**Background**

A consumer garden brand wants a robotic lawn mower for owners of medium to large lawns who won't bury a boundary wire. It will be made under contract and sold with the charging station the brand already has. Owners expect to set it up in an afternoon and then leave it outdoors all season.

**Goals**
- Mow 1,500 m² in a 12-hour day, and run 1.5 hours on a charge.
- Cut a strip at least 230 mm wide, at any height from 25 to 50 mm, set from a phone.
- Climb and hold a 30 degree grass slope.
- Find its way without a buried wire, see obstacles ahead, and feel any that its nose touches.
- Stop at one press by hand, with nothing to aim for.
- Survive stones and roots met at full drive.

**Constraints**
- Volume: 20,000 a year.
- No more than 700 mm long, 500 mm wide and 320 mm high, to pass garden gates and low shrubs.
- No more than 15 kg, so that one person can carry it.
- Sun, rain, wet clippings and hosing down: IPX5.
- EN 50636-2-107. The blades must stand still within 2 s of a stop or of being lifted.
- The manual stop must bear a press of 150 N.
- The charging station has two upright contact blades, 43 mm apart between centres and 118 mm above the ground. It gives 21 V at 5 A.
- Worn blades and the battery must be changeable with hand tools.
- The maker is a plastics moulder with an assembly hall. Assembly is by hand with screwdrivers and bench presses, and no moulding tool may have more than four slides.

---

**Thirty degrees of grass**

The slope sizes the drive, so I start there. At the 15 kg limit the pull down a 30 degree slope is 15 × 9.81 × 0.5 = 74 N, and I allow 15 N for rolling through grass. On wheels of 111 mm radius that is 89 × 0.111 / 2 = 4.9 N m each. I choose a brushless planetary gearmotor rated at 5.5 N m, 11 at peak. At 36 rpm it gives 0.42 m/s.

Shorted windings only slow a wheel, so behind each motor sits a spring-applied brake of 0.15 kg, which holds with the power off. Straight up the slope 74 × 0.111 / 2 / 91 = 0.045 N m would do, but aslant the nose pulls downhill and loads one wheel more, so I ask for twice that, 0.09 N m, and choose 0.1. That is 9.1 N m at the wheel, within the gearmotor's peak.

Four driven wheels would grip better. But each gearmotor weighs 1.0 kg even without its brake, and two more would take a 13.5 kg machine to 15.5 kg, over the limit, and it would scrub the turf in every turn. So two rear wheels drive and steer, and two free casters carry the nose. The tyres are TPE moulded over PP-GF30 rims, with two staggered rows of 20 lugs about 10 mm high.

The wheel's middle stands 31.5 mm outside its outer bearing. With half the machine on one wheel and a factor of three for bumps, the load is 199 N. The two 6001 bearings are 20.5 mm apart, so the outer one sees 199 × 52 / 20.5 = 505 N, well under its static rating of about 2.4 kN. They sit in a die-cast aluminium housing, which also leads the motor's heat out of the closed body. The shaft slides into them by hand and is bonded, so no press force goes through the gearbox. Two flats turn a sintered steel hexagon, which spreads the torque into the plastic rim.

**A cutter that meets stones**

A rigid bar would bring its whole mass to every stone. I use a disc with three swinging razor blades: each weighs about 2.5 g and folds back. At 2,800 rpm it is held out by 0.0025 × 293² × 0.112 = 24 N. The tips run at 130 mm radius, so the cut is 260 wide. The motor gives 0.25 N m at that speed, or 73 W.

The height could be set by a lever and cam, but that needs a lock against kicks from below. A Tr8x2 lead screw holds itself. The blade motor's cup rides on two 10 mm rods with 55 mm ball bushings, and the screw stands in line with them, so its thrust doesn't cock the cup. The lift motor turns at 230 rpm, and 17:43 gears and a 2 mm lead make that 3 mm/s with 100 N. Travel is 40 mm, for cuts of 20 to 60, with a hard stop 1 mm beyond each end.

A guard rides with the cup, its edge 6 mm under the blades. At peak torque the wheels could push 2 × 11 / 0.111 = 198 N against a stone, but they slip first: the machine's whole weight on them, at a friction of 1, gives 13.5 × 9.81 = 132 N. Eight narrow openings in front let the grass in. In the middle, a bar 5.7 high and 3.5 thick spans 25.7 mm under each. Taken as clamped at both ends it sees 132 × 25.7 / 8 = 424 N mm, or 36 MPa, which PP-GF30 bears as a steady push. Under the outermost openings the wall curves away, and the bar is 37 long. If they reached 2.5 mm lower, to let in more grass, it would be only about 3.5 high and see over 80 MPa, close to breaking. So their lower edge is level with the others, and the bar is 6 high: 132 × 37 / 8 / (6 × 3.5² / 6) = 50 MPa.

**Finding the lawn, feeling the fence**

Without a wire I need satellite positioning with corrections for the edge of the lawn, and a camera for what lies on it. A mast would suit the antenna, but under the 320 mm limit it could rise only 35 mm above the hood, and it would catch in shrubs. The antenna lies instead on a steel ground plane under a plastic hood, 285 mm at its highest. The camera looks out of the hood's overhanging front, tilted 30 degrees down.

For touch, a floating shell would need a moving gap all round and would carry the panel with it. A pressure-sensitive edge bonded round the nose and the front of the flanks has no moving parts. It doesn't cover the wheels or the tail, so reversing has to stay short.

**One press, two seconds**

The stop is a red cap, 66 × 35 mm, on top over the rear axle. A wide cap pressed on its edge likes to jam, so its two posts run in guides 23.5 mm long for a travel of only 3.5. Under it a yoke holds a magnet for each of two Hall switches, and losing either magnet drops the stop relay without software. A second relay lays resistors across the blade motor. A lifted nose lets the casters drop 10 mm on their springs, and that is sensed too, but the drop takes time of its own. A stop of 1.8 s would leave it only 0.2 s, so I set the resistance of the whole brake circuit a sixth lower, for an estimated 1.5 s to standstill at 1.2 times the current.

A press of 150 N bottoms the cap on the shell. Two cross-shaped props under the cap's front edge, 21.7 mm² each, pass part of the load to the lid, at 150 / 21.7 = 6.9 MPa if one takes it all.

**Keeping the hose out**

I could seal the outer shell, but it has slots, keys and a moving cap. I let it shed rain and seal one tub inside it. A 4 mm silicone cord under the lid is squeezed by a quarter, the drives sit on O-rings, and a bellows of six folds joins the moving cup to the floor. Membrane vents let the air breathe. The shell's screws and the lid's all stand outside the cord.

Tub, lid and guard are PP-GF30, stiff and indifferent to water. The white skin, which takes most of the sun, is ASA. At 20,000 a year all of these are injection moulded. The tub uses all four slides I am allowed, for drive pads, charging studs and wall sockets. Cup, disc and lift bridge are PA6-GF30 for stiffness, and the bearing seats are bored after moulding.

**Power and leads**

Ten 18650 cells of 3.5 Ah give 18.5 V and 7 Ah, or 130 Wh, low between the rear wheels. My budget is 65 W on average, 2 W of it to hold the wheel brakes open, so 1.5 hours takes 98 Wh. Cells of 2.55 Ah would give only 94, and no pack gives its last watt-hour. The larger cells cost more and, over 100 Wh, the pack goes without the easier shipping rules for small ones. Charging runs through two sprung leaves in the nose and brass studs through the tub's wall. Two of the three boards, a bought compute module and its heat sink sit in the tub, with no fan; the panel's board has its own box under the shell. The blade motor's lead has a loop for its travel. The shell's four leads end in sealed plugs on the tub's left wall.

**Building and opening it**

The tub comes first, with contacts, sockets, casters and drives. The cutter goes in from above with its rods and bridge, and bellows and guard from below. Boards, cord and lid follow, then the finished shell, screwed on from below, then wheels and disc, and last the battery and its hatch. To service it, a 3 mm hex key changes a blade, and four screws open the battery hatch. A loop of lead lets the pack come right out before it is unplugged.

**Against the brief**

- Size: met, about 635 × 444 × 285 mm of 700 × 500 × 320.
- Mass: met, 13.5 kg, which leaves 1.5 kg for the load sensors that are still to come.
- Cut: met, 260 mm wide against 230, and 20 to 60 mm high against 25 to 50. The lift is motor-driven and the compute module has Wi-Fi and Bluetooth; setting the height from a phone is to be tested.
- Slope: climbing torque met straight up, 4.9 against 5.5 N m. Aslant one wheel may need twice that, within the peak of 11 but over the rating, so the motor's heat has to be worked out. With the power off the wheel brakes hold 0.1 N m each, against the 0.09 I ask for. That hold is to be tested, as is grip on wet grass. It must reach 89 / (15 × 9.81 × cos 30°) = 0.7 even with all the weight on the driven wheels, or the lugs must change.
- Run time: 1.5 hours on paper, to be tested. With a tenth left in the cells it allows 0.9 × 130 / 1.5 = 78 W in all, 13 W over my budget, but in heavy grass the blade motor alone can take 80 W.
- Area: to be tested. A run covers at most 0.42 × 0.26 × 5,400 s = 590 m². Four runs fit in the day, with 2 hours for each of the three charges between them: 0.9 × 7 = 6.3 Ah at 5 A takes 1.3 hours, and the slow end of the charge comes on top. So 1,500 m² needs 64% of that area after overlap and turns.
- Finding its way and seeing obstacles: to be tested. Touch: met only from 71 to 86 mm above the ground, where the edge runs. A branch that meets the nose higher up isn't felt, so the brow and the rest of the nose need edges too, clear of the charging slots.
- Manual stop at 150 N: the props bear it, at 6.9 MPa against about 40 for ASA. The stress in shell and lid has to be worked out, and how far they give is to be tested.
- Blades still in 2 s: missed when the tail is lifted alone, which leaves the casters loaded, so they don't sense it. The carrying handle is at the tail, so each rear drive needs a sensor for its wheel's load, and how to seal it has to be worked out. After a press on the stop I estimate 1.5 s. After a lifted nose the time the casters take to drop comes on top, and 0.5 s is left for it. Both are to be tested, as are the standard's probes at the guard's openings. The rest of EN 50636-2-107 has still to be gone through.
- IPX5: to be tested. How hot the closed tub gets in the sun has to be worked out.
- Charging station: the slots fit, centred 43 apart and 118 high. The leaves lean inward from the slots' middles, so how well they touch depends on the width and reach of the station's blades, to be tested. I have to ask the brand for both, and move the leaves outward if the blades are narrow.
- Blades and battery by hand tools: met, with a hex key and a screwdriver.
- Assembly with screwdrivers and bench presses: missed. Contacts are soldered, wheel bearings bonded, and nuts and circlips need their own tools. The soldered and bonded parts can come ready fitted, but the maker has to agree to spanners and pliers for the rest.
- Slides: met, four at most.
- Stones: the middle bars bear a steady push, at 36 MPa. The longer bars under the outermost openings see 50 MPa and are the guard's weak spot, to be tested. The blow itself, 13.5 × 0.42² / 2 = 1.2 J, isn't in these sums. It has to be worked out for bars, cup and rods before release, and whatever fails made thicker.

Two points remain. The cutter doesn't float, so a hard knock goes into the rods, and whether they bear it is still open. And the bonded wheel bearings are changed together with the gearmotor.

The model that follows doesn't have the rear drives' load sensors yet, and they hold up its release.

design.py (build123d, millimetres) builds the pieces and their assembly, and ends with product, the parts list, where each made piece names the folder of its shop programs. Its other words: bodies: what moves as one, the first standing still; joins: how the copies of a body hold; joints: a tree, each at 0 in the pose drawn; stops: copies that meet at the end of a range; couples: gears, screws, belts and cables; rolls: how it runs on the floor; springs: their two ends; cables: drawn only; order: each copy with the way it comes from, and how far; show: about six seconds of the product at work; along: threaded on before the wire is fixed; yearly: how many are made in a year; spec: the ratings, loads, sizes and flows of such a product; drives: what moves each axis; tools: tool points with their payload; unit: two parts of one bought reducer or screw. Part 1 of 4:

FILE: design.py
"""Wire-free robotic lawn mower. The nose points to -y, +x is its left, and the origin lies on the ground under the rear axle."""
import functools
import math

from build123d import *


CUT = Mode.SUBTRACT
SIDES = (1, -1)
DRAFT = 1.0  # of bosses, ribs and pockets
CORNER_R, ROOT_R = 1.8, 1.2  # of the inside corners between walls, and at the roots of ribs, bosses and thin walls
PILOT_4, CLEAR_4, BOSS_4 = 3.4, 4.6, 9.0  # for ST4.2 screws
PILOT_3, CLEAR_3, BOSS_3 = 2.3, 3.3, 6.5  # for ST2.9 screws

# Shell
SHELL_WALL, SHELL_DRAFT = 3.0, 2.0
PLAN_Z, LEDGE, LEDGE_RISE = 100, 4, 5
# Control points of the left half, nose to tail: x, y at PLAN_Z, height of the ledge, height of the shoulder, width of the facet
FLANK = [(0, -511, 103, 155, 15), (40, -511, 103, 155, 15), (86, -507, 103, 156, 15), (119, -499, 103, 157, 15), (135, -488, 104, 160, 15),
         (145, -476, 104, 163, 15), (148, -469, 104, 165, 15), (151, -460, 118, 167, 15), (155, -448, 135, 170, 15), (158, -440, 135, 171, 15),
         (173, -395, 137, 180, 16), (188, -332, 139, 190, 16), (196, -270, 140, 197, 16), (198, -238, 141, 199, 16), (187, -214, 142, 201, 16),
         (173, -195, 142, 205, 16), (166, -182, 136, 207, 16), (163, -164, 66, 209, 16), (163, -137, 66, 211, 16), (163, -79, 66, 216, 16),
         (163, -12, 66, 218, 17), (163, 41, 66, 218, 17), (162, 72, 66, 217, 17), (151, 93, 66, 216, 17), (125, 99, 66, 216, 17),
         (60, 99, 66, 216, 17), (0, 99, 66, 216, 17)]
DECK_Y, DECK_HALF = (-560, 140), 220
DECK_RISE, DECK_CROWN = (154, 218, 246, 262, 242), 12  # control heights of the centre line; its fall at DECK_HALF
RIM_Z, RIM_SLOPE = 81.5, 1.4  # the lower edge, under the axle, and its fall toward the nose in degrees
ARCH = [(-119, 0), (-108, 169), (140, 177)]  # y, z of the cut-out over the drives
ARCH_R = 32
LIP, LIP_T, LIP_END = 5.5, 2.5, -264
STRIP_H, STRIP_T = 14.5, 7.5
BLOCK = [(188, -258, 0), (209.5, -258, 1), (209, -238, 22), (193, -214, 0), (184, -222, 0)]  # round the strip's end
BLOCK_H, BLOCK_HOLLOW = 23, [(190, -255), (206.9, -255), (206.5, -238.8, 19), (191, -215.5), (184, -222)]
BLOCK_MOUTH = (199.6, 200), (207.2, 205.7), (-263.8, -261.6)  # inner, outer and front edge, each below and above
SLOT_X, SLOT_Z = (3.7, 39.6), (108.5, 128)  # for the dock's two blades
PANEL = [(67.5, -12, 9), (77.5, 72, 5), (-77.5, 72, 5), (-67.5, -12, 9)]
PANEL_Z, PANEL_TILT, PANEL_T = 252.3, 1.9, 0.3
RAIN_PAD = [(-45, -6, 3), (-46, 17, 3), (-65, 17, 3), (-63, -6, 4)]
RAIN_STUDS, STUD_SEATS = [(-58.5, 1.5), (-50.5, 1.5)], (248.4, 252.4)  # and the heights of their nuts' and heads' seats
RAIN_RIM, RAIN_NOTCH, STUD_GLAND = 1.3, (4, 4, 0, -55.5, 17), (4.6, 1.3)  # the dish drains backward
KEYS, KEY_D = [(22, 59), (0, 59), (-22, 59), (51, 46)], 14  # the last is the power key
LAMPS = [(x, y) for y in (33, 40) for x in (-9, -17, -25)]
DISPLAY, DIGITS, DIGIT_PITCH = (14, 36.5), 4, 7.6
STOP_Y, STOP_L, STOP_W, STOP_Z, STOP_TOP, STOP_TRAVEL = 7.5, 66, 35, 256.5, 268, 3.5
STOP_POSTS, STOP_SLOT, STOP_GUIDE_Z, STOP_FLOOR = (-19, 19), (7.4, 6.2), 238, 251.5  # the slots let the cap rock lengthwise, so that it can't jam
STOP_TUBE, STOP_TUBE_TOP, STOP_DRAIN = 10, 261.5, 4  # the guides rise inside the springs, so that a press on a long edge slides; the well's drain
STOP_MAGNET, STOP_SENSORS, STOP_PROPS = (4, 2), (-35.5, 35.5), [(s * 12, -6) for s in SIDES]
YOKE_Z, YOKE_W, YOKE_T, YOKE_SEAT = 236.2, 10.4, 3.2, 236
PANEL_BOARD_Z, PANEL_SCREWS = 240.2, [(s * x, y) for s in SIDES for x, y in ((42, 26), (38, 61))]
PANEL_BOX, PANEL_BOX_Z = [(29.5, 17.5, 4), (29.5, -9, 5), (66, -9, 6), (68, 70, 6)], 240.7  # the wall round the board passes behind the cap's guides
TRAY_Z, TRAY_T, TRAY_EAR, TRAY_FLOOR, TRAY_WELL = 238.7, 1.5, 239.7, 224, (126, 46, 6, 0, 44.5)
TRAY_SCREWS, TRAY_VENT, TRAY_GASKET = [(s * x, y) for s in SIDES for x, y in ((46, -16.5), (74.5, 22), (75.5, 63))], (-13, 48.5), (4, 3)  # the vent lies under the sounder
SHELL_SCREWS = [(s * x, y, z) for s in SIDES for x, y, z in ((62, 79, 218), (146, -92, 215), (147, -225, 208), (146, -325, 191))]
SHELL_PILOTS, HOOD_PILOTS = (22, 15.5, 18, 19), (15.5, 18.5)  # depths of the cored holes in their bosses
HOOD_SCREWS, HOOD_SEAT = [(s * x, y) for s in SIDES for x, y in ((34, -400), (27, -235))], 263
BRACKET_SCREWS, BRACKET_Z = [(s * 30, -437) for s in SIDES], 202
ANTENNA_Y, ANTENNA_Z, ANTENNA_PITCH = -318, 234, 76
DECK_POST = (0, -205)  # a hollow post under the hood that takes the sprue
DECK_HOLE = (0, -372, 24)  # x, y, d of the cable way under the hood

# Hood: y, height, half width of the ridge, step under it, half width of the shoulder, half width at HOOD_FOOT
HOOD_WALL, HOOD_FOOT = 2.5, 165
HOOD = [(-515, 281, 46, 4, 61, 73), (-460, 281.5, 46, 4, 61, 74), (-400, 282.5, 44, 6, 61, 76), (-340, 284, 42, 9, 60, 79), (-280, 285, 40, 12, 59, 81),
        (-225, 285, 39, 14, 57, 81), (-175, 279, 38, 13, 55, 79), (-125, 266, 39, 8, 53, 76), (-78, 251.5, 39, 2, 52, 72)]
HOOD_CHIN = [(-474, 181), (-502, 230)]  # y, z of the overhanging front edge
BROW_Y, BROW_Z, BROW_FRONT, BROW_BEAD = HOOD_CHIN[1][0], 235.5, (-513, -508), 7
BROW_SCREWS, BROW_TAB_Y = [(s * 34, 263) for s in SIDES], -488
FACE_TILT = 30
FACE = Plane((0, -496, 224), x_dir=(1, 0, 0), z_dir=(0, -math.cos(math.radians(FACE_TILT)), -math.sin(math.radians(FACE_TILT))))
FASCIA = [(67.3, -46.8, 1), (61, 11.8, 1), (-61, 11.8, 1), (-67.3, -46.8, 1)]
FASCIA_WALL, LENS_D = 2.5, 14
WINDOWS, WINDOW = [(s * 45.5, -4) for s in SIDES], (11, 22, 1)
FASCIA_FIELD, FASCIA_RIM = [(37, -44), (30, 15)], (2.2, 1.2)  # the sunk middle between two ridges; width and height of the rim
CAMERA_SCREWS, CAMERA_SEAT = [(s * 16, 0) for s in SIDES], -11
FASCIA_SCREWS, FASCIA_SEAT = [(s * 30, -18) for s in SIDES], -12

# Rear wheels, about z with the outer face at z = 0
AXLE_Z, WHEEL_X, WHEEL_W, WHEEL_PHASE = 111, 221, 49, 2
TYRE_R, RIM_R, RIM_WALL, RIM_BARREL, RIM_TAPER = 101, 98, 3.8, 3, 0.5
LUGS, LUG_ROOT, LUG_TIP, LUG_CORNER = 20, 6.6, 3.4, 3
COVER_R, COVER_WALL, COVER_SCREW_R, COVER_SEAT = 94, 2.5, 81.5, -16
COVER_DISH = [(0, -2.5), (20.5, -2.5), (23, -4.7), (55, -10), (86, -1), (COVER_R, -1)]
COVER_LIP = (97, -0.3, 1)  # laps over the rim: radius, underside and face
CAP_D, CAP_HOLE, CAP_CATCH, CAP_SLIT = 40, 35, -10.75, 14
HUB_AF, HUB_Z = 22, (-40, -19)
WHEEL_SHAFT, WHEEL_FLATS, WHEEL_PLAY = 12, 9.5, 0.04  # the shaft is 12 e7, and slides into its bearings by hand

# Casters
CASTER_X, CASTER_Y, CASTER_R, CASTER_W, CASTER_TRAIL, CASTER_DROP = 88, -434, 44, 38, 20, 10
CASTER_ROD, CASTER_BEND, CASTER_LEG, CASTER_OVER = 8, 9, 34, 97
CASTER_RIM_R, CASTER_TAPER, CASTER_TOP = 37, 0.4, 164
ROLLER_SCREW_R, ROLLER_SEAT, ROLLER_WASHER = 21.5, -14.6, 30
COVER_FLAT = CASTER_RIM_R - 3.6  # from the axis to the flat on the roller's cover, where the stub of its gate clears the roller
CASTER_BEARINGS, ROLLER_BOSS = (-7, 11), 2  # from the roller's middle
ROLLER_END, CLIP_GROOVE, CLIP_GROOVES = -10.5, (6, 0.75), (-7.85, 20.1)  # for retaining washers DIN 6799 6, either side of the bearings
WIPER, WIPER_Z, BUSH_Z = (8, 12, 3), 109.5, 122
COLLAR_Z, SLIDER_Z, SEAT_Z, SEAT_TOP = 134, 136, 124, 163
SEAT_R, SEAT_FEET, MAGNET_R, SHELF_Z = 14.5, 25, 23.5, 143
HALL_PITCH, COLLAR_DOG = 18, (2.5, 2)  # the point of the collar's screw enters a cross hole in the stem

# Chassis
TUB_WALL, TUB_TOP, TUB_DRAFT, LID_Z, LID_WALL, LID_EAR = 4, 165, 1.5, 168, 3.6, 2.8
TUB_LEFT = [(128, -476, 50), (128, 89, 22), (92, 89, 9), (92, 62, 15)]
FRONT_FLOOR, MID_FLOOR, REAR_FLOOR = 108, 82, 72
FLOOR = [(-500, FRONT_FLOOR), (-356, FRONT_FLOOR, 4), (-344, MID_FLOOR, 8), (-95, MID_FLOOR, 1), (-91, REAR_FLOOR, 5), (36, REAR_FLOOR, 8), (54, 100, 6), (120, 100)]
HANDLE = [(-104, 67), (-46, 99, 20), (46, 99, 20), (104, 67), (104, 83), (50, 112, 30), (-50, 112, 30), (-104, 83)]
HANDLE_Z, HANDLE_SPAN, HANDLE_WALL, HANDLE_BEVEL = (113, 141), 156, 2.9, 2.6
SEAL_CORD, SEAL_LINE, FLANGE = 4, 1, 5.5  # the cord; its middle and the flange's edge, from the wall
LID_BOSSES = [(45, -484.5, 90), (119.5, -467.5, 135), *[(138, y, 180) for y in (-390, -275, -165, -62, 58)], (26, 72, 270)]  # x, y and the way to the wall
LID_SCREWS = [(s * x, y) for s in SIDES for x, y, _ in LID_BOSSES]
DOME, DOME_Z, GEAR_DOME_Z = [(108, -304, 20), (108, 52, 14)], 205, 214.5
BULKHEADS, BULKHEAD_Z = {"Antenna": (-288, 6.35), "Camera": (-271, 8), "Bumper": (-254, 8), "Panel": (-237, 8)}, 118  # y and thread of the sockets in the left wall
VENT, BAY_VENT, VENT_D = (-60, -60, DOME_Z), (-43, -67), 9
DRIVE_X, DRIVE_BORE, DRIVE_NOSE = 138, 56, 39
DRIVE_SCREWS, DRIVE_BEARINGS, GEARBOX_PCD = [(a * 29, b * 27) for a in SIDES for b in SIDES], (2.5, 23), 43
BAY, BAY_Y, BAY_TOP, BAY_HOLE = (112, 47), -57, 151.5, (45.8, -70.3, 14)
BATTERY_X, BATTERY_Z, BATTERY_H, PAD_T, HATCH_Z = -5, 73.7, 73.5, 6, 69.4
PACK_SOCKET, PACK_PLUG = (51, -11.5, 16), (5.4, 12, 12)  # low on the pack's end, facing up
CABLE_FORKS = [(s * 113.5, y) for s in SIDES for y in (-306, -187)]
HATCH_SCREWS = [(a * 68, BAY_Y + b * 18) for a in SIDES for b in SIDES]
MAGNET, GLUE_GAP = (6, 3), 0.2
PRESS, METAL_PRESS = 0.08, 0.02  # interference of a bearing in a bored seat, in plastic and in aluminium
DRIVER_Z, DRIVER, DRIVER_HOLES = 159, (190, 104), [(x, y) for x in (-82, 0, 82) for y in (-40, 40)]
VISION_Y, VISION_Z, VISION, VISION_HOLES = -405, 120, (104, 90), [(a * 46, b * 39) for a in SIDES for b in SIDES]
MODULE, MODULE_Y, MODULE_STACK, MODULE_HOLES = (55, 40, 1.2), -20, 1.5, [(a * 24, b * 16.5) for a in SIDES for b in SIDES]  # Raspberry Pi Compute Module 4
MODULE_SOCKETS, SINK, SINK_LIFT = [(-2.5, s * 17) for s in SIDES], (*MODULE[:2], 30), 3  # Hirose DF40, 100 ways each
PANEL_BOARD, PANEL_BOARD_Y, BOARD_T = [(32, 20, 1), (32, 2, 2), (46.5, 2, 2), (46.5, 26, 1), (62, 26, 3), (62, 66.5, 3)], 32, 1.6
SOCKET_Y, SOCKET_Z, SOCKET_DEEP, CONTACT_X = -477, 118.5, 29, 31  # the charging socket's back
CONTACT_T, CONTACT_W, CONTACT_BASE, CONTACT_TONGUE, CONTACT_ANGLE, CONTACT_R = 0.5, 17.5, (6, 7), 23, 60, 2

# Cutter, drawn at its highest
CUTTER_Y, CUT_R, CUT_Z, LIFT, OVERRUN = -237, 130, 60, 40, 1
BLADE, BLADE_HOLE, BLADE_EYE = (35, 18, 0.6), 6.3, 9  # the common 35 x 18 razor blade
PIVOT_R = round(math.sqrt(CUT_R ** 2 - (BLADE[1] / 2) ** 2) - BLADE[0] + BLADE_EYE, 1)
DISC_R, DISC_Z, DISC_HUB_Z, DISC_T, DISC_PCD, INSERT_L = 112, 61, 66, 3, 32, 8
HUB_D, HUB_FLANGE, HUB_BOSS, HUB_TOP, HUB_PILOT, MOTOR_SHAFT, MOTOR_KEY = 44, 6, 18, 83, 16, 8, 2
GUARD_LEFT, GUARD_Z, GUARD_TOP, GUARD_WALL = [(140, -140, 139), (140, 140, 20)], 54, 79.5, 3.5
GUARD_SLOT_W, GUARD_SLOT_TOP = 24, 66
GUARD_SLOTS = [(s * x, z) for s in SIDES for x, z in ((15, 60), (45, 60), (75, 60), (105, 60))]  # middle and lower edge; the bar under them meets stones and roots
GUARD_POSTS = [(s * x, y) for s in SIDES for x, y in ((121, -67.5), (138.5, 59))]
CUP_Z, CUP_R, CUP_WALL, CUP_ARM_Z, MOTOR_PCD = 90, 34, 3.5, 159, 38
CUP_FOOT, GUARD_PCD, CUFF_Z = 82, 57, (82.3, 87.3)  # the skirt that carries the guard; the bellows' cuff on it under its clamp
DRUM_R, DRUM_Z, DRUM_HOLE, BEAD_GAP = 62, 112.5, 76, 1.9
RING_SCREWS = [(56.5, 22.5 + 45 * k) for k in range(8)]  # radius and angle
ROD_X, ROD_D, ROD_Z = 36, 10, (85, 200)  # in line with the lead screw, so that its thrust doesn't cock the cutter
GUIDE_D, GUIDE_Z, GUIDE_GROOVES, GUIDE_GROOVE = 19, (133, 188), (138.5, 181.2), (18, 1.3)  # ball bushing LM10LUU
SLEEVE_D, SLEEVE_BORE, SLEEVE_Z = 26, 19.15, (139.95, 181.05)  # with play enough that the two rods can't bind
GUIDE_STOPS = (GUIDE_Z[0] - LIFT - OVERRUN, GUIDE_Z[1] + OVERRUN)
SCREW_Y, SCREW_LEAD, SCREW_Z, NUT_PCD = 76, 2, (90, 100, 189, 212), 16  # Tr8x2, behind the cutter's axis
GEAR_MODULE, GEAR_TEETH, PINION_TEETH, GEAR_Z = 1, 43, 17, (199.5, 204)
PINION_Z, RETAINERS = (196, 198, 199.2), [(12.8, 30 + 120 * k) for k in range(3)]  # hub, flange and teeth; screws round the lift bearing
LIFT_MOTOR_Y, LIFT_MOTOR_HOLES = SCREW_Y + GEAR_MODULE * (GEAR_TEETH + PINION_TEETH) / 2, 17
BRIDGE_Z, BRIDGE_T, BRIDGE_FOOT, HOME_X, HOME_Z = 192, 3, 100, -52, 190
BRIDGE_LEGS = [(s * x, y) for s in SIDES for x, y in ((78, -40), (62, SCREW_Y))]
GUIDES = [(s * ROD_X, SCREW_Y) for s in SIDES]

# Plugs with their headers: length, width, height; and their places on the boards
PLUGS = {"Pack": (13.8, 9.6, 19.6), "Power": (11.8, 8.5, 16.5), "Motor": (18.6, 8.8, 17), "Signal": (17.4, 5.8, 9.8), "Link": (12, 8.3, 9.8), "Sensor": (9.9, 5.8, 9.8),
         "USB": (11.9, 4.5, 8)}
DRIVER_PLUGS = {"battery": ("Pack", 51, -44), "charge": ("Power", -66, -44), "left wheel": ("Motor", 76, 2), "right wheel": ("Motor", -76, 2),
                "blade": ("Motor", 18, -36), "lift": ("Signal", -20, -45), "panel": ("Link", 62, 42), "vision": ("Signal", -60, 42),
                "left caster": ("Sensor", 86, -24), "right caster": ("Sensor", -86, -24), "home": ("Sensor", -44, -46), "bumper": ("Sensor", 70, -45)}
VISION_PLUGS = {"link": ("Signal", -27, 38), "camera": ("USB", -2, 38)}  # of two series, so that they can't be swapped
PANEL_PLUGS = {"link": ("Link", 53.5, 58), "rain": ("Sensor", -52, 42)}  # under the board
COAX = {"satellite": (31.5, 35), "mobile": (-43, 29)}
PROCESSOR, PAD_SQUEEZE = (15, 15, 2.2), 0.2
MOTOR_CHIP, CHIP_FROM_PLUG, CHIP_SINK = (5, 7, 1), (-1.5, 12), (36, 13, 16)
BLADE_CHIP = tuple(a + b for a, b in zip(DRIVER_PLUGS["blade"][1:], CHIP_FROM_PLUG))
CHIP_SINK_HOLES = [(s * 15, 0) for s in SIDES]
STRIP_ANTENNAS, STRIP_ANTENNA = [(s * 40, CUTTER_Y - 48) for s in SIDES], (40, 11, 1)


def tan(degrees):
    return math.tan(math.radians(degrees))


def polar(r, degrees):
    return r * math.cos(math.radians(degrees)), r * math.sin(math.radians(degrees))


def mitres(points, closed=False):
    """At each point of an anticlockwise line, the shift that moves the line outward by 1."""
    spots = [Vector(*p[:2]) for p in points]
    ways = [(b - a).normalized() for a, b in zip(spots, spots[1:] + spots[:closed])]
    outs = [Vector(w.Y, -w.X) for w in ways]
    pairs = zip(outs[-1:] + outs, outs) if closed else zip(outs[:1] + outs, outs + outs[-1:])
    return [(a + b) / (1 + a.dot(b)) for a, b in pairs]


def outline(corners, grow=0.0, z=0.0):
    """The anticlockwise wire through corners (x, y) or (x, y, radius), moved outward by grow."""
    spots = [Vector(c[0], c[1], z) + m * grow for c, m in zip(corners, mitres(corners, True))]
    turns = []
    for k, p in enumerate(spots):
        a, b = (spots[k - 1] - p).normalized(), (spots[(k + 1) % len(spots)] - p).normalized()
        r = corners[k][2] if len(corners[k]) > 2 else 0
        r = r and max(r + (grow if b.cross(a).Z > 0 else -grow), 0.3)
        half = math.acos(max(-1, min(1, a.dot(b)))) / 2
        turns.append((p + a * (r / math.tan(half)), p + (a + b).normalized() * (r / math.sin(half) - r), p + b * (r / math.tan(half))) if r else (p,))
    edges = []
    for here, there in zip(turns, turns[1:] + turns[:1]):
        edges += [Edge.make_three_point_arc(*here)] if len(here) == 3 else []
        edges.append(Edge.make_line(here[-1], there[0]))
    return Wire(edges)


def rect(length, width, r=0, x=0, y=0):
    return [(x + a * length / 2, y + b * width / 2, r) for a, b in ((1, -1), (1, 1), (-1, 1), (-1, -1))]


def both_sides(left):
    """The corners of a symmetric outline from those at +x, listed from -y to +y."""
    return [*left, *[(-c[0], *c[1:]) for c in reversed(left) if c[0]]]


def sketch(corners, plane=Plane.XY, grow=0.0):
    return plane * Face(outline(corners, grow))


def drafted(corners, z0, z1, grow=0.0, draft=DRAFT, plane=Plane.XY):
    """A prism that has its size at z0 and narrows toward z1."""
    return Solid.make_loft([plane * outline(corners, grow, z0), plane * outline(corners, grow - abs(z1 - z0) * tan(draft), z1)], ruled=True)


def across(corners, x0, x1, grow=0.0):
    """The prism of a side view (y, z) from x0 to x1."""
    return Solid.extrude(sketch(corners, Plane.YZ.offset(x0), grow), (x1 - x0, 0, 0))


def turned(corners, mode=Mode.ADD):
    """Adds or cuts the body of revolution of a half section (r, z), at the current locations."""
    add(Solid.revolve(sketch(corners, Plane.XZ), 360, Axis.Z), mode=mode)


def peg(d, z0, z1, mode=Mode.ADD, draft=DRAFT):
    """Adds or cuts a round boss, d across at z0 and narrowing toward z1, at the current locations."""
    r0, r1 = d / 2, d / 2 - abs(z1 - z0) * tan(draft)
    (low, lower), (high, upper) = sorted([(z0, r0), (z1, r1)])
    at = Plane.XY.offset(low)
    add(Solid.make_cone(lower, upper, high - low, at) if draft else Solid.make_cylinder(r0, high - low, at), mode=mode)


def rod(d, z0, z1, mode=Mode.ADD):
    peg(d, z0, z1, mode, 0)


def tube(bore, d, z0, z1, mode=Mode.ADD):
    turned([(bore / 2, z0), (d / 2, z0), (d / 2, z1), (bore / 2, z1)], mode)


def seat(d, z0, z1, lead=0.5):
    """A parallel bore that is entered at z0, with a lead-in."""
    way = math.copysign(1, z1 - z0)
    turned([(0, z0 - way * 0.1), (d / 2 + lead + 0.1, z0 - way * 0.1), (d / 2, z0 + way * lead), (d / 2, z1), (0, z1)], CUT)


def pilot(d, z0, z1):
    """A cored hole for a thread-forming screw that enters at z0, with a lead-in."""
    way = math.copysign(1, z1 - z0)
    turned([(0, z0 - way * 0.1), (d / 2 + 0.6, z0 - way * 0.1), (d / 2 + 0.1, z0 + way * 0.5), (d / 2 + 0.1 - abs(z1 - z0) * tan(0.6), z1), (0, z1)], CUT)


def inside_corners(part, *heights, room=False):
    """The edges at which two faces meet in a sharp hollow, or will once a room is cut out; with heights, only those that lie level there."""
    beside, corners = {}, ShapeList()
    for face in part.faces():
        for edge in face.edges():
            other, at = beside.setdefault(edge, face), edge @ 0.5
            level = not heights or any(all(abs((edge @ t).Z - z) < 0.01 for t in (0, 0.5, 1)) for z in heights)
            if other is not face and level and face.normal_at(at).cross(other.normal_at(at)).dot(edge % 0.5) * (1 if room else -1) > 0.5:
                corners.append(edge)
    return corners


def curve(poles):
    """The cubic B-spline of these control points."""
    return Edge.make_bspline(poles, [0, 0, 0, *range(len(poles) - 2), *[len(poles) - 3] * 3], 3)


# ---- Skin ----

RIM = Plane((0, 0, RIM_Z), x_dir=(1, 0, 0), z_dir=(0, -tan(RIM_SLOPE), 1))
PLINTH = Plane((0, 0, PANEL_Z), x_dir=(1, 0, 0), z_dir=(0, tan(PANEL_TILT), 1))


def deck_z(x, y):
    t = (y - DECK_Y[0]) / (DECK_Y[1] - DECK_Y[0])
    return sum(math.comb(4, k) * t ** k * (1 - t) ** (4 - k) * z for k, z in enumerate(DECK_RISE)) - DECK_CROWN * (x / DECK_HALF) ** 2


def under_deck(lift=0.0):
    """All that lies under the shell's crowned top."""
    step = (DECK_Y[1] - DECK_Y[0]) / 4
    poles = [[(x * DECK_HALF, DECK_Y[0] + k * step, z + lift + (-DECK_CROWN if x else DECK_CROWN)) for x in (-1, 0, 1)] for k, z in enumerate(DECK_RISE)]
    return Solid.extrude(Face.make_bezier_surface(poles), (0, 0, -280))


def flank_poles(place):
    """Control points of a line round the left flank; place gives each row's shift outward and height."""
    poles = []
    for row, m in zip(FLANK, mitres(FLANK)):
        out, z = place(row, m)
        poles.append((row[0] + m.X * out, row[1] + m.Y * out, z))
    return poles


def flank_ring(place):
    poles = flank_poles(place)
    return Wire([curve(poles), curve([(-x, y, z) for x, y, z in reversed(poles)])])


def wall_out(z):
    return (PLAN_Z - z) * tan(SHELL_DRAFT)


def rim_z(y):
    return RIM_Z + y * tan(RIM_SLOPE)


@functools.cache
def shell_body(wall=0.0):
    """The shell as one solid, or the room that lies wall inside it: skirt, ledge, wall, facet and deck."""
    sink = 0.4 * wall

    def facet(row, m, top=None):
        out = wall_out(row[3]) - row[4]
        rise = deck_z(row[0] + m.X * out, row[1] + m.Y * out) - row[3]
        return wall_out(row[3]) - 1.25 * row[4] - wall, top or row[3] + 1.25 * rise - sink

    rings = [lambda r, m: (wall_out(50) + LEDGE - wall, 50 - wall),
             lambda r, m: (wall_out(r[2] - LEDGE_RISE) + LEDGE - wall, r[2] - LEDGE_RISE - sink),
             lambda r, m: (wall_out(r[2]) - wall, r[2] - sink),
             lambda r, m: (wall_out(r[3]) - wall, r[3] - sink),
             facet, lambda r, m: facet(r, m, 275)]
    return (Solid.make_loft([flank_ring(place) for place in rings], ruled=True) & under_deck(-wall)).solid()


def under_rim(lift=0.0):
    """All that lies under the shell's lower edge."""
    foot, knee, tail = ARCH
    return across([(-600, 0), (tail[0], 0), (tail[0], tail[1] + lift), (knee[0] - lift, knee[1] + lift, ARCH_R + lift),
                   (foot[0] - lift, rim_z(foot[0]) + lift, 5), (-600, rim_z(-600) + lift)], -260, 260)


def skirt_ring(out, up):
    """The line that runs up above the rim and out from the skirt."""
    def place(row, m):
        shift = wall_out(rim_z(row[1]) + up) + LEDGE + out
        return shift, rim_z(row[1] + m.Y * shift) + up

    return flank_ring(place)


def charge_slot(side, grow=0.0):
    (x0, x1), (z0, z1) = SLOT_X, SLOT_Z
    corners = [(x0, z0, 2.5), (x1, z0, 9), (x1, z1, 9), (x0, z1, 2.5)]
    return corners if side > 0 else [(-x, z, r) for x, z, r in reversed(corners)]


def under_plinth(wall, grow):
    """The hollow that follows the plinth's bevel, wall under its top."""
    return Solid.make_loft([PLINTH * outline(PANEL, grow + 9 - wall, -9), PLINTH * outline(PANEL, grow, -wall)], ruled=True)


@functools.cache
def shell_room():
    """What the core of the shell's mould forms: the room inside, less its bosses."""
    with BuildPart() as room:
        add(shell_body(SHELL_WALL))
        split(bisect_by=Plane.YZ, keep=Keep.BOTTOM)
        fillet(room.faces().sort_by(Axis.Z)[-1].edges().sort_by(Axis.X)[0], SHELL_WALL / 2)  # between deck and facet
        mirror(about=Plane.YZ)
        add(under_plinth(PANEL_T + SHELL_WALL, 1.2))
        for x, y in [*HOOD_SCREWS, DECK_POST]:  # hollow towers that carry the hood
            with Locations((x, y)):
                peg(10 + 2 * (HOOD_SEAT - deck_z(x, y) + 8) * tan(DRAFT), deck_z(x, y) - 10, HOOD_SEAT - SHELL_WALL)
        fillet(inside_corners(room.part, HOOD_SEAT - SHELL_WALL, room=True), 0.8)
        for x, y, z in SHELL_SCREWS:
            with Locations((x, y)):
                peg(BOSS_4 - 0.6, z, z + 36, CUT, -DRAFT)
        box, creases = both_sides(PANEL_BOX), inside_corners(room.part, room=True)
        add(drafted(box, PANEL_BOX_Z, PANEL_Z, 0.75, -0.6) - drafted(box, PANEL_BOX_Z - 1, PANEL_Z + 1, -0.75, 0.6), mode=CUT)
        with Locations([(x, STOP_Y) for x in STOP_POSTS]):
            add(drafted(rect(*STOP_SLOT, 2.9), STOP_GUIDE_Z, PANEL_Z, 1.7, -0.6), mode=CUT)
        with Locations(STOP_PROPS), PolarLocations(0, 2, 0, 180):  # props that pass a blow on the stop cap to the lid
            add(drafted(rect(9, 1.3), DOME_Z + LID_WALL + 0.4, PANEL_Z, 0, -0.6), mode=CUT)
        fillet([edge for edge in inside_corners(room.part, room=True) if edge not in creases], 0.8)
        for spots, z in ((PANEL_SCREWS, PANEL_BOARD_Z + BOARD_T), (TRAY_SCREWS, TRAY_EAR)):
            with Locations(spots):
                peg(BOSS_3, z, PANEL_Z, CUT, -DRAFT)
        with Locations(RAIN_STUDS):
            peg(7, STUD_SEATS[0], PANEL_Z, CUT, -DRAFT)
    return room.part


@functools.cache
def make_shell():
    with BuildPart() as shell:
        add(shell_body())
        # lip under the bumper strip, and the blocks round its ends
        add(Solid.make_loft([skirt_ring(LIP, -3), skirt_ring(LIP - 0.2, LIP_T)], ruled=True) & across(rect(400, 200, 0, LIP_END - 200, 100), -260, 260))
        block = drafted(BLOCK, -2, BLOCK_H, 0, 2, RIM)
        add([block, block.mirror(Plane.YZ)])
        # plinth of the panel, with its recess, rain pad and the collar of the stop cap
        add(Solid.make_loft([PLINTH * outline(PANEL, 9, -7), PLINTH * outline(PANEL, 2, 0)], ruled=True) & drafted(both_sides([(100, -40), (100, 78)]), 230, 260))
        add(drafted(PANEL, 1, -PANEL_T, 0.35, 3, PLINTH), mode=CUT)
        add(drafted(RAIN_PAD, -2, RAIN_RIM, 0, 3, PLINTH))
        add(drafted(RAIN_PAD, 2, 0.3, -1.2, 20, PLINTH), mode=CUT)
        add(drafted(rect(*RAIN_NOTCH), 2, 0.3, 0.3, 20, PLINTH), mode=CUT)
        collar = rect(STOP_L - 5.2, STOP_W - 5.2, 4.5, 0, STOP_Y)
        add(drafted(collar, PANEL_Z - 3, STOP_TOP - 2.5 - STOP_TRAVEL))
        add(drafted(collar, STOP_TOP, STOP_FLOOR, -2), mode=CUT)
        with Locations([(x, STOP_Y) for x in STOP_POSTS]):
            peg(STOP_TUBE, STOP_TUBE_TOP, STOP_FLOOR - 1, draft=-DRAFT)
        fillet(inside_corners(shell.part, STOP_FLOOR), 0.8)
        for x, y in [*HOOD_SCREWS, DECK_POST]:
            with Locations((x, y)):
                peg(15, HOOD_SEAT, deck_z(x, y) - 5, draft=-DRAFT)
        for x, y, z in [*[(*p, BRACKET_Z) for p in BRACKET_SCREWS], *[(s * ANTENNA_PITCH / 2, ANTENNA_Y, ANTENNA_Z) for s in SIDES]]:
            with Locations((x, y)):
                peg(BOSS_3, z, deck_z(x, y) - 2, draft=-DRAFT)
                pilot(PILOT_3, z, deck_z(x, y) - 1)
        with Locations(DECK_HOLE[:2]):
            peg(DECK_HOLE[2] + 4, deck_z(*DECK_HOLE[:2]) + 7, deck_z(*DECK_HOLE[:2]) - 6, draft=-DRAFT)
        add(shell_room(), mode=CUT)
        add(under_rim(), mode=CUT)
        pocket = strip_pocket()
        add([pocket, pocket.mirror(Plane.YZ)], mode=CUT)
        nose = Plane.XZ.offset(-FLANK[0][1])
        for side in SIDES:
            add(drafted(charge_slot(side), -8, 5, -0.1, -DRAFT, nose), mode=CUT)
            add(Solid.make_loft([nose * outline(charge_slot(side), -0.3, -2.4), nose * outline(charge_slot(side), 2.3, 0.2)], ruled=True), mode=CUT)
        # holes
        for (x, y, z), deep in zip(SHELL_SCREWS, 2 * SHELL_PILOTS):
            with Locations((x, y)):
                pilot(PILOT_4, z, z + deep)
        x, y, z = SHELL_SCREWS[1]  # under the facet the hole's end follows the wall
        tip = Solid.make_cylinder(PILOT_4 / 2 - 0.1, 10, Plane((x, y, z + 12))) & shell_body(SHELL_WALL)
        add([tip, tip.mirror(Plane.YZ)], mode=CUT)
        with Locations(PANEL_SCREWS):
            pilot(PILOT_3, PANEL_BOARD_Z + BOARD_T, PANEL_BOARD_Z + 8)
        with Locations(TRAY_SCREWS):
            pilot(PILOT_3, TRAY_EAR, TRAY_EAR + 7.8)
        with Locations(HOOD_SCREWS):
            rod(CLEAR_4, HOOD_SEAT - 4, HOOD_SEAT + 1, CUT)
        with Locations([(x, STOP_Y) for x in STOP_POSTS]):
            add(drafted(rect(*STOP_SLOT, 2.9), STOP_TUBE_TOP + 0.1, STOP_GUIDE_Z - 1, 0, -0.5), mode=CUT)
        with Locations((0, STOP_Y)):
            peg(STOP_DRAIN, STOP_FLOOR + 0.1, PANEL_Z - 7, CUT, -DRAFT)
        add(drafted(rect(DIGITS * DIGIT_PITCH + 1, 11, 1, *DISPLAY), PANEL_Z + 1, PANEL_Z - 7), mode=CUT)
        for spots, d, z in ((KEYS, KEY_D, PANEL_Z - 7), (LAMPS, 4, PANEL_Z - 7), (RAIN_STUDS, 3, PANEL_Z - 7), (RAIN_STUDS, STUD_GLAND[0], STUD_SEATS[1] - STUD_GLAND[1]), (RAIN_STUDS, 6.2, STUD_SEATS[1])):
            with Locations(spots):
                rod(d, z, PANEL_Z + 1, CUT)
        with Locations(DECK_HOLE[:2]):
            peg(DECK_HOLE[2], deck_z(*DECK_HOLE[:2]) + 8, deck_z(*DECK_HOLE[:2]) - 9, CUT, -DRAFT)
    return shell.part


def strip_mouth(grow=0.0):
    """The left end block's window for the strip; its front and outer edges lean, so that the mould's halves shut on a slope."""
    low, high = [outline([(inner, front), (outer, front), (outer - 0.6, -250), (inner, -250)], grow, z + grow)
                 for inner, outer, front, z in zip(*BLOCK_MOUTH, (-4, BLOCK_H - 3))]
    return Solid.make_loft([RIM * low, RIM * high], ruled=True)


def strip_pocket():
    """The hollow of the left end block: open below, to the inside for the strip's lead, and to the front for the strip."""
    return strip_mouth() + drafted(BLOCK_HOLLOW, -4, BLOCK_H - 2.9, 0, DRAFT, RIM)


def make_bumper_strip():
    """Pressure-sensitive safety edge of D section, as it lies on the lip."""
    section = [(0.1, 0), (STRIP_T - 4, 0), (STRIP_T - 1.8, 1.5), (STRIP_T - 0.4, 4.2), (STRIP_T, STRIP_H / 2),
               (STRIP_T - 0.4, STRIP_H - 4.2), (STRIP_T - 1.8, STRIP_H - 1.5), (STRIP_T - 4, STRIP_H), (0.1, STRIP_H)]
    rings = [skirt_ring(out, LIP_T + up) for out, up in section]
    faces = [Face.make_surface_from_curves(p, q) for a, b in zip(rings, rings[1:] + rings[:1]) for p, q in zip(a.edges(), b.edges())]
    with BuildPart() as strip:
        add(Solid(Shell(faces)).fix())
        add(across(rect(400, 200, 0, BLOCK[0][1] - 200.3, 100), -260, 260), mode=Mode.INTERSECT)
    return strip.part


def hood_poles(row, wall=0.0):
    """Control points of the hood's left half section (x, z), from its foot to its crown."""
    _, top, ridge, step, shoulder, foot = row
    shelf = top - 4 - step
    lean = lambda z: shoulder + (foot - shoulder) * (shelf - z) / (shelf - HOOD_FOOT)
    line = [(foot, HOOD_FOOT), (lean(shelf - 45), shelf - 45), (lean(shelf - 13), shelf - 13), (shoulder, shelf - 2), (shoulder - 4, shelf), (ridge + 8, shelf + 0.6),
            (ridge + 5.5, shelf + 1), (ridge + 2, top - 2.6), (ridge - 5, top - 1.4), (ridge / 2, top), (0, top)]
    return [(x - m.X * wall, z - m.Y * wall) for (x, z), m in zip(line, mitres(line))]


@functools.cache
def hood_body(wall=0.0):
    wires = []
    for row in HOOD:
        left = hood_poles(row, wall)
        y = row[0] + (-wall if row is HOOD[0] or row is HOOD[-1] else 0)
        poles = [(x, y, z - wall * (z < HOOD_FOOT + 1)) for x, z in both_sides(left)]
        wires.append(Wire([curve(poles), Edge.make_line(poles[-1], poles[0])]))
    return Solid.make_loft(wires)


def before_hood(back=0.0):
    """All that lies in front of the hood's edge."""
    (y0, z0), (y1, z1) = HOOD_CHIN
    low = y0 + (y1 - y0) * (140 - z0) / (z1 - z0)
    return across([(-600, 140), (low + back, 140), (y1 + back, z1), (y1 + back, 320), (-600, 320)], -120, 120)


@functools.cache
def make_hood():
    with BuildPart() as room:
        add(hood_body(HOOD_WALL))
        with Locations(HOOD_SCREWS):
            peg(BOSS_4, HOOD_SEAT, 290, CUT, -DRAFT)
        for x, z in BROW_SCREWS:  # tabs for the brow
            add(drafted(rect(14, 2, 0, x, BROW_TAB_Y + 1), z - 5, 290, 0, -0.6), mode=CUT)
    with BuildPart() as hood:
        add(hood_body())
        add(room.part, mode=CUT)
        add(under_deck(0.3), mode=CUT)
        add(before_hood(), mode=CUT)
        for spot, deep in zip(HOOD_SCREWS, 2 * HOOD_PILOTS):
            with Locations(spot):
                pilot(PILOT_4, HOOD_SEAT, HOOD_SEAT + deep)
        for x, z in BROW_SCREWS:
            add(drafted(rect(CLEAR_3 + 0.3, 5, 0, x, BROW_TAB_Y + 1), z - 6, z + CLEAR_3 / 2), mode=CUT)
    return hood.part


BROW = both_sides([(66.8, BROW_Z, 3.6), (62.5, 281.5, 24), (0, 285.5, 400)])


def make_brow():
    """The framed front of the hood, with x across, y up and z forward from its back."""
    deep, lean = BROW_Y - BROW_FRONT[0], BROW_FRONT[1] - BROW_FRONT[0]
    front = Plane((0, BROW_Z, deep), x_dir=(1, 0, 0), z_dir=(0, lean, BROW[2][1] - BROW_Z))
    with BuildPart() as brow:
        add(drafted(BROW, 0, deep + 1, 0, 2))
        split(bisect_by=front, keep=Keep.BOTTOM)
        fillet(brow.faces().sort_by(Axis.Z)[-1].edges(), 2.7)
        add(drafted(BROW, deep + 1, 2.5, -BROW_BEAD + 1.2, 8), mode=CUT)
        fillet(brow.faces().filter_by(front).sort_by(Axis.Z)[-1].inner_wires()[0].edges(), 2.2)
        seam = drafted(BROW, 2.6, 1.9, -BROW_BEAD - 0.1, 3) - drafted(BROW, 3, 1.5, -BROW_BEAD - 1, -3)  # round the sunk field
        add(seam.fillet(0.3, seam.faces().sort_by(Axis.Z)[0].edges()), mode=CUT)
        groove = drafted(BROW, -1, deep, -2.5, 2) - drafted(BROW, -2, deep + 1, -4.4, -DRAFT)
        groove = groove.split(front.offset(-2.5), Keep.BOTTOM)
        add(groove.fillet(0.6, groove.faces().sort_by(Axis.Z)[-1].edges()), mode=CUT)  # cores out the bead
        with Locations(BROW_SCREWS):
            peg(BOSS_3, BROW_Y - BROW_TAB_Y, 1, draft=-DRAFT)
            pilot(PILOT_3, BROW_Y - BROW_TAB_Y, -0.5)
    return brow.part


def make_fascia():
    """The camera's face, with the lens at the origin and z outward."""
    with BuildPart() as fascia:
        add(drafted(FASCIA, -FASCIA_WALL, 0))
        (wide, high), ((x0, y0), (x1, y1)) = FASCIA_RIM, FASCIA_FIELD
        field = drafted(both_sides(FASCIA_FIELD), high + 0.1, -0.8, 0.6, 40)
        add(drafted(FASCIA, 0, high, -FASCIA_WALL * tan(DRAFT), 8))
        for side in SIDES:  # the two outer fields, between rim and ridge
            wing = [(x0 + 1.4, FASCIA[0][1] + wide), (FASCIA[0][0] - wide, FASCIA[0][1] + wide), (FASCIA[1][0] - wide, y1), (x1 + 1.4, y1)]
            add(drafted([(side * x, y) for x, y in wing[::side]], high + 0.1, 0, 0, 30), mode=CUT)
        add(field, mode=CUT)
        with Locations(CAMERA_SCREWS):
            peg(BOSS_3, CAMERA_SEAT, -2, draft=-DRAFT)
            pilot(PILOT_3, CAMERA_SEAT, -2.3)
        with Locations(FASCIA_SCREWS):
            peg(BOSS_3, FASCIA_SEAT, -2, draft=-DRAFT)
            pilot(PILOT_3, FASCIA_SEAT, -2.3)
        peg(LENS_D + 5, -2, -7)
        peg(LENS_D + 0.2, -8, -3.5, CUT)
        rod(LENS_D - 3, -4, 1, CUT)
        rod(LENS_D + 0.2, -1.8, 1, CUT)
        with Locations(WINDOWS):
            add(drafted(rect(*WINDOW[:2], 1.5), 0.1, -WINDOW[2] - 0.3, 0.2), mode=CUT)
    return fascia.part


def make_window():
    with BuildPart() as window:
        extrude(sketch(rect(*WINDOW[:2], 1.5)), WINDOW[2])
    return window.part


STOP_WINDOW = rect(STOP_L - 4.4, STOP_W - 4.4, 4.9, 0, STOP_Y)


def make_panel():
    """Smoked foil: black where it is dark behind, and the digits and lamps shine through it."""
    with BuildPart() as panel:
        extrude(sketch(PANEL), PANEL_T)
        extrude(sketch(STOP_WINDOW), PANEL_T, mode=CUT)
        extrude(sketch(RAIN_PAD, grow=0.3), PANEL_T, mode=CUT)
    return panel.part


def make_stop_cap():
    top = STOP_TOP - 2.5
    with BuildPart() as cap:
        add(drafted(rect(STOP_L, STOP_W, 7), STOP_Z, STOP_TOP, 0, 1.5))
        chamfer(cap.faces().sort_by(Axis.Z)[-1].edges(), 1.4)
        add(drafted(rect(STOP_L, STOP_W, 7), STOP_Z - 1, top, -1.9), mode=CUT)
        fillet(inside_corners(cap.part, top), 0.5)
        with Locations([(x, 0) for x in STOP_POSTS]):  # guide posts
            peg(5.4, STOP_GUIDE_Z, top + 0.5, draft=-0.5)
            pilot(PILOT_3, STOP_GUIDE_Z, top - 4)
    return cap.part

def make_stop_yoke():
    """Holds a magnet under each stop switch, beyond the cap's ends: a press anywhere on the cap draws one or both away."""
    with BuildPart() as yoke:
        add(drafted(rect(2 * STOP_SENSORS[1] + 8, YOKE_W, 4.5), YOKE_Z, YOKE_Z - YOKE_T))
        with Locations([(x, 0) for x in STOP_POSTS]):
            peg(9.6, YOKE_Z, STOP_GUIDE_Z)
            peg(6.3, YOKE_Z - YOKE_T, YOKE_SEAT, CUT)
            rod(CLEAR_3, YOKE_SEAT, STOP_GUIDE_Z, CUT)
        with Locations([(x, 0) for x in STOP_SENSORS]):
            seat(STOP_MAGNET[0] + GLUE_GAP, YOKE_Z, YOKE_Z - STOP_MAGNET[1], 0.3)
    return yoke.part


def make_panel_tray():
    """Shuts the panel board's box from below; its well has room for the plugs."""
    box, under, gasket = both_sides(PANEL_BOX), TRAY_Z - TRAY_T, TRAY_GASKET[0] / 2 + 0.2
    with BuildPart() as tray:
        add([drafted(box, TRAY_EAR, z, gasket + TRAY_T) for z in (under, TRAY_Z + TRAY_GASKET[1])])
        with Locations(TRAY_SCREWS):
            peg(9, TRAY_EAR, under)
            rod(CLEAR_3, under, TRAY_EAR, CUT)
        add(drafted(box, TRAY_Z, TRAY_Z + TRAY_GASKET[1] + 1, gasket, -DRAFT), mode=CUT)
        add(drafted(rect(*TRAY_WELL), TRAY_Z, TRAY_FLOOR - TRAY_T, TRAY_T))
        add(drafted(rect(*TRAY_WELL), TRAY_Z + 0.1, TRAY_FLOOR), mode=CUT)
        fillet(inside_corners(tray.part, TRAY_FLOOR, under, TRAY_Z), TRAY_T / 2)
        for spot, d in ((PANEL_PLUGS["link"][1:], BAY_HOLE[2]), (TRAY_VENT, VENT_D)):
            with Locations(spot):
                rod(d, TRAY_FLOOR - TRAY_T, TRAY_FLOOR, CUT)
    return tray.part


def make_panel_gasket():
    width, t = TRAY_GASKET
    with BuildPart() as gasket:
        extrude(sketch(both_sides(PANEL_BOX), grow=width / 2), t)
        extrude(sketch(both_sides(PANEL_BOX), grow=-width / 2), t, mode=CUT)
    return gasket.part


# ---- Rear wheels ----

def cover_screws():
    return PolarLocations(COVER_SCREW_R, 3, -90)


@functools.cache
def make_rim():
    web, floor, bore = -WHEEL_W + 1, HUB_Z[1], HUB_AF / math.cos(math.radians(30))
    with BuildPart() as rim:
        turned([(14.5, web), (RIM_R - RIM_TAPER, web), (RIM_R, -0.5), (RIM_R - RIM_BARREL, -0.5), (RIM_R - RIM_BARREL - 0.8, web + RIM_WALL, CORNER_R),
                (27, web + RIM_WALL, CORNER_R), (23, HUB_Z[0] + RIM_WALL, RIM_WALL), (14.5, HUB_Z[0] + RIM_WALL)])
        socket = [polar(bore / 2, 60 * k) for k in range(6)]
        add(drafted(socket, HUB_Z[0], floor + RIM_WALL, 4.2))
        with PolarLocations(0, 6, 30):
            add(Solid.make_loft([outline(rect(82, 2.8, 0, 54.5), 0, web + 1), outline(rect(82, 2.1, 0, 54.5), 0, COVER_SEAT - 1)], ruled=True))
        with cover_screws():  # screw wells
            peg(13.5, web + 1, COVER_SEAT)
        turned([(0, web - 1), (25.8, web - 1), (21.2, HUB_Z[0], CORNER_R), (0, HUB_Z[0])], CUT)
        fillet(inside_corners(rim.part).filter_by_position(Axis.Z, web, COVER_SEAT - 2), ROOT_R)
        with cover_screws():
            peg(9, web - 1, COVER_SEAT - 2.5, CUT)
            rod(CLEAR_3, COVER_SEAT - 3, COVER_SEAT + 1, CUT)
        add(drafted(socket, floor, HUB_Z[0] - 1, 0.06, -0.5), mode=CUT)
        rod(8.5, floor - 1, floor + RIM_WALL + 1, CUT)
    return rim.part


def make_tyre():
    with BuildPart() as tyre:
        turned([(RIM_R - RIM_TAPER, -WHEEL_W + 1), (RIM_R, -0.5), (TYRE_R - 0.4, -0.5), (TYRE_R, -WHEEL_W / 2), (TYRE_R - 0.4, -WHEEL_W + 1)])
        lug = [(TYRE_R - 1.5, -LUG_ROOT / 2), (AXLE_Z, -LUG_TIP / 2, 0.8), (AXLE_Z, LUG_TIP / 2, 0.8), (TYRE_R - 1.5, LUG_ROOT / 2)]
        for end, start in ((-0.5, 0), (-WHEEL_W + 1, 180 / LUGS)):
            with PolarLocations(0, LUGS, start):
                add(drafted(lug, -WHEEL_W / 2, end, 0, 0.6))
        turned([(0, -WHEEL_W + 0.9), (AXLE_Z + 0.1, -WHEEL_W + 0.9, LUG_CORNER + 0.5), (AXLE_Z + 0.1, -0.4, LUG_CORNER + 0.5), (0, -0.4)], Mode.INTERSECT)
    return tyre.part


def cover_spoke(long, grow, drop):
    """A faceted spoke: its narrow inner end, its middle at the bottom of the dish, and its broad end."""
    rows = [(22, 5, -3.6), (55, 13, -2), (87, 22, -1.3)] if long else [(38, 4, -8), (55, 6, -2.5), (87, 17, -1.3)]
    ribs = [Wire.make_polygon([(r, s * (half + grow + 0.7 * (top - z)), z - drop) for s, z in ((-1, -13), (1, -13), (1, top), (-1, top))]) for r, half, top in rows]
    return Solid.make_loft(ribs, ruled=True)


def cover_body(wall=0.0):
    with BuildPart() as body:
        edge = COVER_R - 0.8 * wall
        turned([(0, -14 - wall), (edge + (0.2 if wall else -0.2), -14 - wall), *[(min(r, edge), z - wall) for r, z in reversed(COVER_DISH)]])
        for long in (True, False):
            with PolarLocations(0, 3, 90 if long else -90):
                add(cover_spoke(long, -0.4 * wall, wall))
    return body.part


@functools.cache
def make_wheel_cover():
    with BuildPart() as cover:
        add(cover_body())
        lip, under, face = COVER_LIP
        turned([(COVER_DISH[-2][0], -1.2), (COVER_R, -1.2), (COVER_R, under), (lip, under), (lip - 0.05, face - 0.5), (lip - 0.5, face), (COVER_R - 1, face), COVER_DISH[-2]])
        add(cover_body(COVER_WALL), mode=CUT)
        turned([(COVER_R - 4, -15), (COVER_R + 1, -15), (COVER_R + 1, -7), (COVER_R - 4, -7)], CUT)
        with cover_screws():
            peg(BOSS_3, COVER_SEAT, -3, draft=-DRAFT)
            pilot(PILOT_3, COVER_SEAT, -4)
            rod(2, -5, 0, CUT)
        peg(CAP_HOLE + 4.2, -4, CAP_CATCH)  # collar for the cap's barbs
        peg(CAP_HOLE, COVER_DISH[0][1] + 1, CAP_CATCH - 1, CUT, -0.6)
    return cover.part


def make_hub_cap():
    """Its four arms, have barbs that catch behind the cover's collar."""
    land, r, tip = COVER_DISH[0][1], CAP_HOLE / 2, CAP_CATCH - 3
    with BuildPart() as cap:
        turned([(0, 1), (0, -1), (r - 1.7, -1), (r - 1.4, tip), (r - 0.4, tip), (r + 0.65, CAP_CATCH - 0.6), (r + 0.65, CAP_CATCH - 0.1), (r - 0.15, CAP_CATCH - 0.1),
                (r - 0.15, land), (CAP_D / 2, land), (CAP_D / 2 - 0.2, 1, 2.4)])
        with PolarLocations(r, 4):
            add(drafted(rect(8, CAP_SLIT), tip - 1, land), mode=CUT)
    return cap.part


def make_wheel_hub():
    """Sintered hexagon that takes the torque from the shaft's two flats into the rim."""
    with BuildPart() as hub:
        with BuildSketch():
            RegularPolygon(HUB_AF / 2, 6, major_radius=False)
        extrude(amount=HUB_Z[1] - HUB_Z[0])
        with BuildSketch():
            Circle(WHEEL_SHAFT / 2 + 0.05)
            Rectangle(WHEEL_SHAFT + 1, WHEEL_FLATS + 0.1, mode=Mode.INTERSECT)
        extrude(amount=HUB_Z[1] - HUB_Z[0], mode=CUT)
    return hub.part


def make_drive_housing():
    """Die casting that carries a gearmotor and the wheel's two bearings, and leads the motor's heat out; z runs outward from the tub's pad."""
    r, (inner, outer), bore = DRIVE_BORE / 2, DRIVE_BEARINGS, 28 - METAL_PRESS
    with BuildPart() as housing:
        add(drafted(rect(72, 70, 9), 0, 4, 0, 3))
        turned([(25.2, 0), (25.55, -4), (r - 0.7, -4), (r - 0.3, -3), (r - 0.05, 0)])
        peg(34.4, 4, DRIVE_NOSE, draft=1.2)
        fillet(housing.edges().filter_by(GeomType.CIRCLE).filter_by(lambda e: abs(e.radius - 17.2) < 0.01), 0.8)
        with PolarLocations(0, 4):
            add(Solid.make_loft([outline(rect(17, 3.8, 0, 24.5), 0, 3.5), outline(rect(2, 1.8, 0, 15.2), 0, 28)], ruled=True))
        turned([(r - 0.05, 0), (r + 3.55, 0), (r + 3.3, 1.9, 0.8), (r + 0.15, 1.9, 0.8)], CUT)  # groove of the O-ring 56 x 2.5
        peg(26.2, inner + 7, outer + 1, CUT, 3)
        peg(30.5, 0, inner, CUT, 6)  # the gearbox's pilot
        seat(bore, inner, inner + 8)  # bearings 6001, and the shaft seal 12 x 28 x 7
        seat(bore, DRIVE_NOSE, outer)
        with PolarLocations(GEARBOX_PCD / 2, 4, 45):
            peg(5, -0.1, 4.5, CUT, 5)
        with Locations(DRIVE_SCREWS):
            peg(CLEAR_4 + 0.7, -0.1, 4.1, CUT, 5)
    return housing.part


# ---- Casters: the swivel's axis is z, and the roller trails toward +y ----


def caster_corners(side):
    return [Vector(side * x, y, z) for x, y, z in ((ROLLER_END, CASTER_TRAIL, CASTER_R), (CASTER_LEG, CASTER_TRAIL, CASTER_R),
                                                   (CASTER_LEG, CASTER_TRAIL, CASTER_OVER), (0, 0, CASTER_OVER), (0, 0, CASTER_TOP))]


def caster_rod(side):
    corners = caster_corners(side)
    with BuildPart() as stem:
        with BuildLine() as path:
            FilletPolyline(*corners, radius=CASTER_BEND)
        with BuildSketch(Plane(corners[0], z_dir=(side, 0, 0))):
            Circle(CASTER_ROD / 2)
        sweep(path=path.line)
        with Locations(Plane((0, CASTER_TRAIL, CASTER_R), z_dir=(side, 0, 0))):
            for z in CLIP_GROOVES:
                tube(CLIP_GROOVE[0], CASTER_ROD + 1, z, z + CLIP_GROOVE[1], CUT)
        with Locations(Plane((0, 0, COLLAR_Z + 4), z_dir=(0, 1, 0))):
            rod(COLLAR_DOG[0] + 0.1, -CASTER_ROD, CASTER_ROD, CUT)
    return stem.part


def make_left_caster_rod():
    return caster_rod(1)


def make_right_caster_rod():
    return caster_rod(-1)


def roller_screws():
    return PolarLocations(ROLLER_SCREW_R, 4, 45)


@functools.cache
def make_roller():
    half, r, (inner, outer) = CASTER_W / 2, CASTER_RIM_R, CASTER_BEARINGS
    with BuildPart() as roller:
        turned([(0, inner), (14.6, inner), (15, half - 3, ROOT_R), (r - 3.5, half - 3, CORNER_R), (r - 3, -half + 7), (r - 3, -half), (r, -half), (r - CASTER_TAPER, half), (0, half)])
        with PolarLocations(0, 4):
            add(Solid.make_loft([outline(rect(22, 2, 0, 25), 0, half - 2), outline(rect(22, 1.5, 0, 25), 0, inner + 1)], ruled=True))
        with roller_screws():
            peg(BOSS_3, ROLLER_BOSS, half - 2, draft=-DRAFT)
            pilot(PILOT_3, ROLLER_BOSS, half - 3)
        peg(21.2, inner, outer + 1, CUT, 0.6)
        seat(24 - PRESS, inner, inner + 8)  # bearings 628
        seat(24 - PRESS, half, outer)
    return roller.part


def make_roller_tyre():
    half = CASTER_W / 2
    with BuildPart() as tyre:
        turned([(CASTER_RIM_R, -half), (CASTER_R - 0.8, -half, 6), (CASTER_R, 0), (CASTER_R - 0.8, half, 6), (CASTER_RIM_R - CASTER_TAPER, half)])
    return tyre.part


def make_roller_cover():
    r, half = CASTER_RIM_R - 3, CASTER_W / 2
    with BuildPart() as cover:
        turned([(0, -half), (r - 0.15, -half), (r - 0.15, -half + 5.5), (r - 0.8, -half + 6.5), (r - 2, -half + 6.5), (r - 2.2, -half + 2), (0, -half + 2)])
        split(bisect_by=Plane((COVER_FLAT, 0, -half + 5.5), z_dir=(1, 0, -tan(DRAFT / 2))), keep=Keep.BOTTOM)
        with roller_screws():
            peg(9.6, -half + 1, ROLLER_SEAT)
            peg(7.6, ROLLER_SEAT - 1, ROLLER_BOSS)
            peg(6.2, -half - 1, ROLLER_SEAT - 1.8, CUT)
            peg(CLEAR_3, -half, ROLLER_BOSS + 1, CUT, -0.6)
    return cover.part


def make_caster_bush():
    """Guides the stem and holds its wiper down; the seat's two screws clamp its flange."""
    with BuildPart() as bush:
        add(drafted(rect(24, 2 * SEAT_FEET + 12, 11), BUSH_Z, SEAT_Z))
        turned([(0, WIPER_Z + WIPER[2] + 0.2), (5.5, WIPER_Z + WIPER[2] + 0.2), (5.85, WIPER_Z + WIPER[2] + 0.7), (5.95, BUSH_Z), (0, BUSH_Z)])
        seat(CASTER_ROD + 0.2, WIPER_Z + WIPER[2] + 0.2, WIPER_Z + WIPER[2] + 1.2, 0.3)
        peg(CASTER_ROD + 0.2, WIPER_Z + WIPER[2] + 1.2, SEAT_Z + 1, CUT, -0.6)
        with Locations([(0, s * SEAT_FEET) for s in SIDES]):
            rod(CLEAR_4, BUSH_Z, SEAT_Z, CUT)
    return bush.part


def make_caster_slider():
    """Rides on the stem's collar and carries the lift sensor's magnet on an arm toward +x."""
    top = COLLAR_Z + 8
    with BuildPart() as slider:
        turned([(4.2, top), (8.6, top), (8.8, SLIDER_Z), (13.6, SLIDER_Z), (13.6, SLIDER_Z + 2), (10.8, SLIDER_Z + 2), (10.6, top + 3), (4.2, top + 3)])
        add(drafted([(12.8, -4.5), (MAGNET_R + 4.5, -4.5, 4), (MAGNET_R + 4.5, 4.5, 4), (12.8, 4.5)], SLIDER_Z, SLIDER_Z + 2))
        with Locations((MAGNET_R, 0)):
            peg(8.8, SLIDER_Z + 1, SLIDER_Z + 5)
            seat(MAGNET[0] + GLUE_GAP, SLIDER_Z + 5, SLIDER_Z + 2, 0.3)
    return slider.part


def hall_spots(x, y=0):
    return [(x, y + s * HALL_PITCH / 2) for s in SIDES]
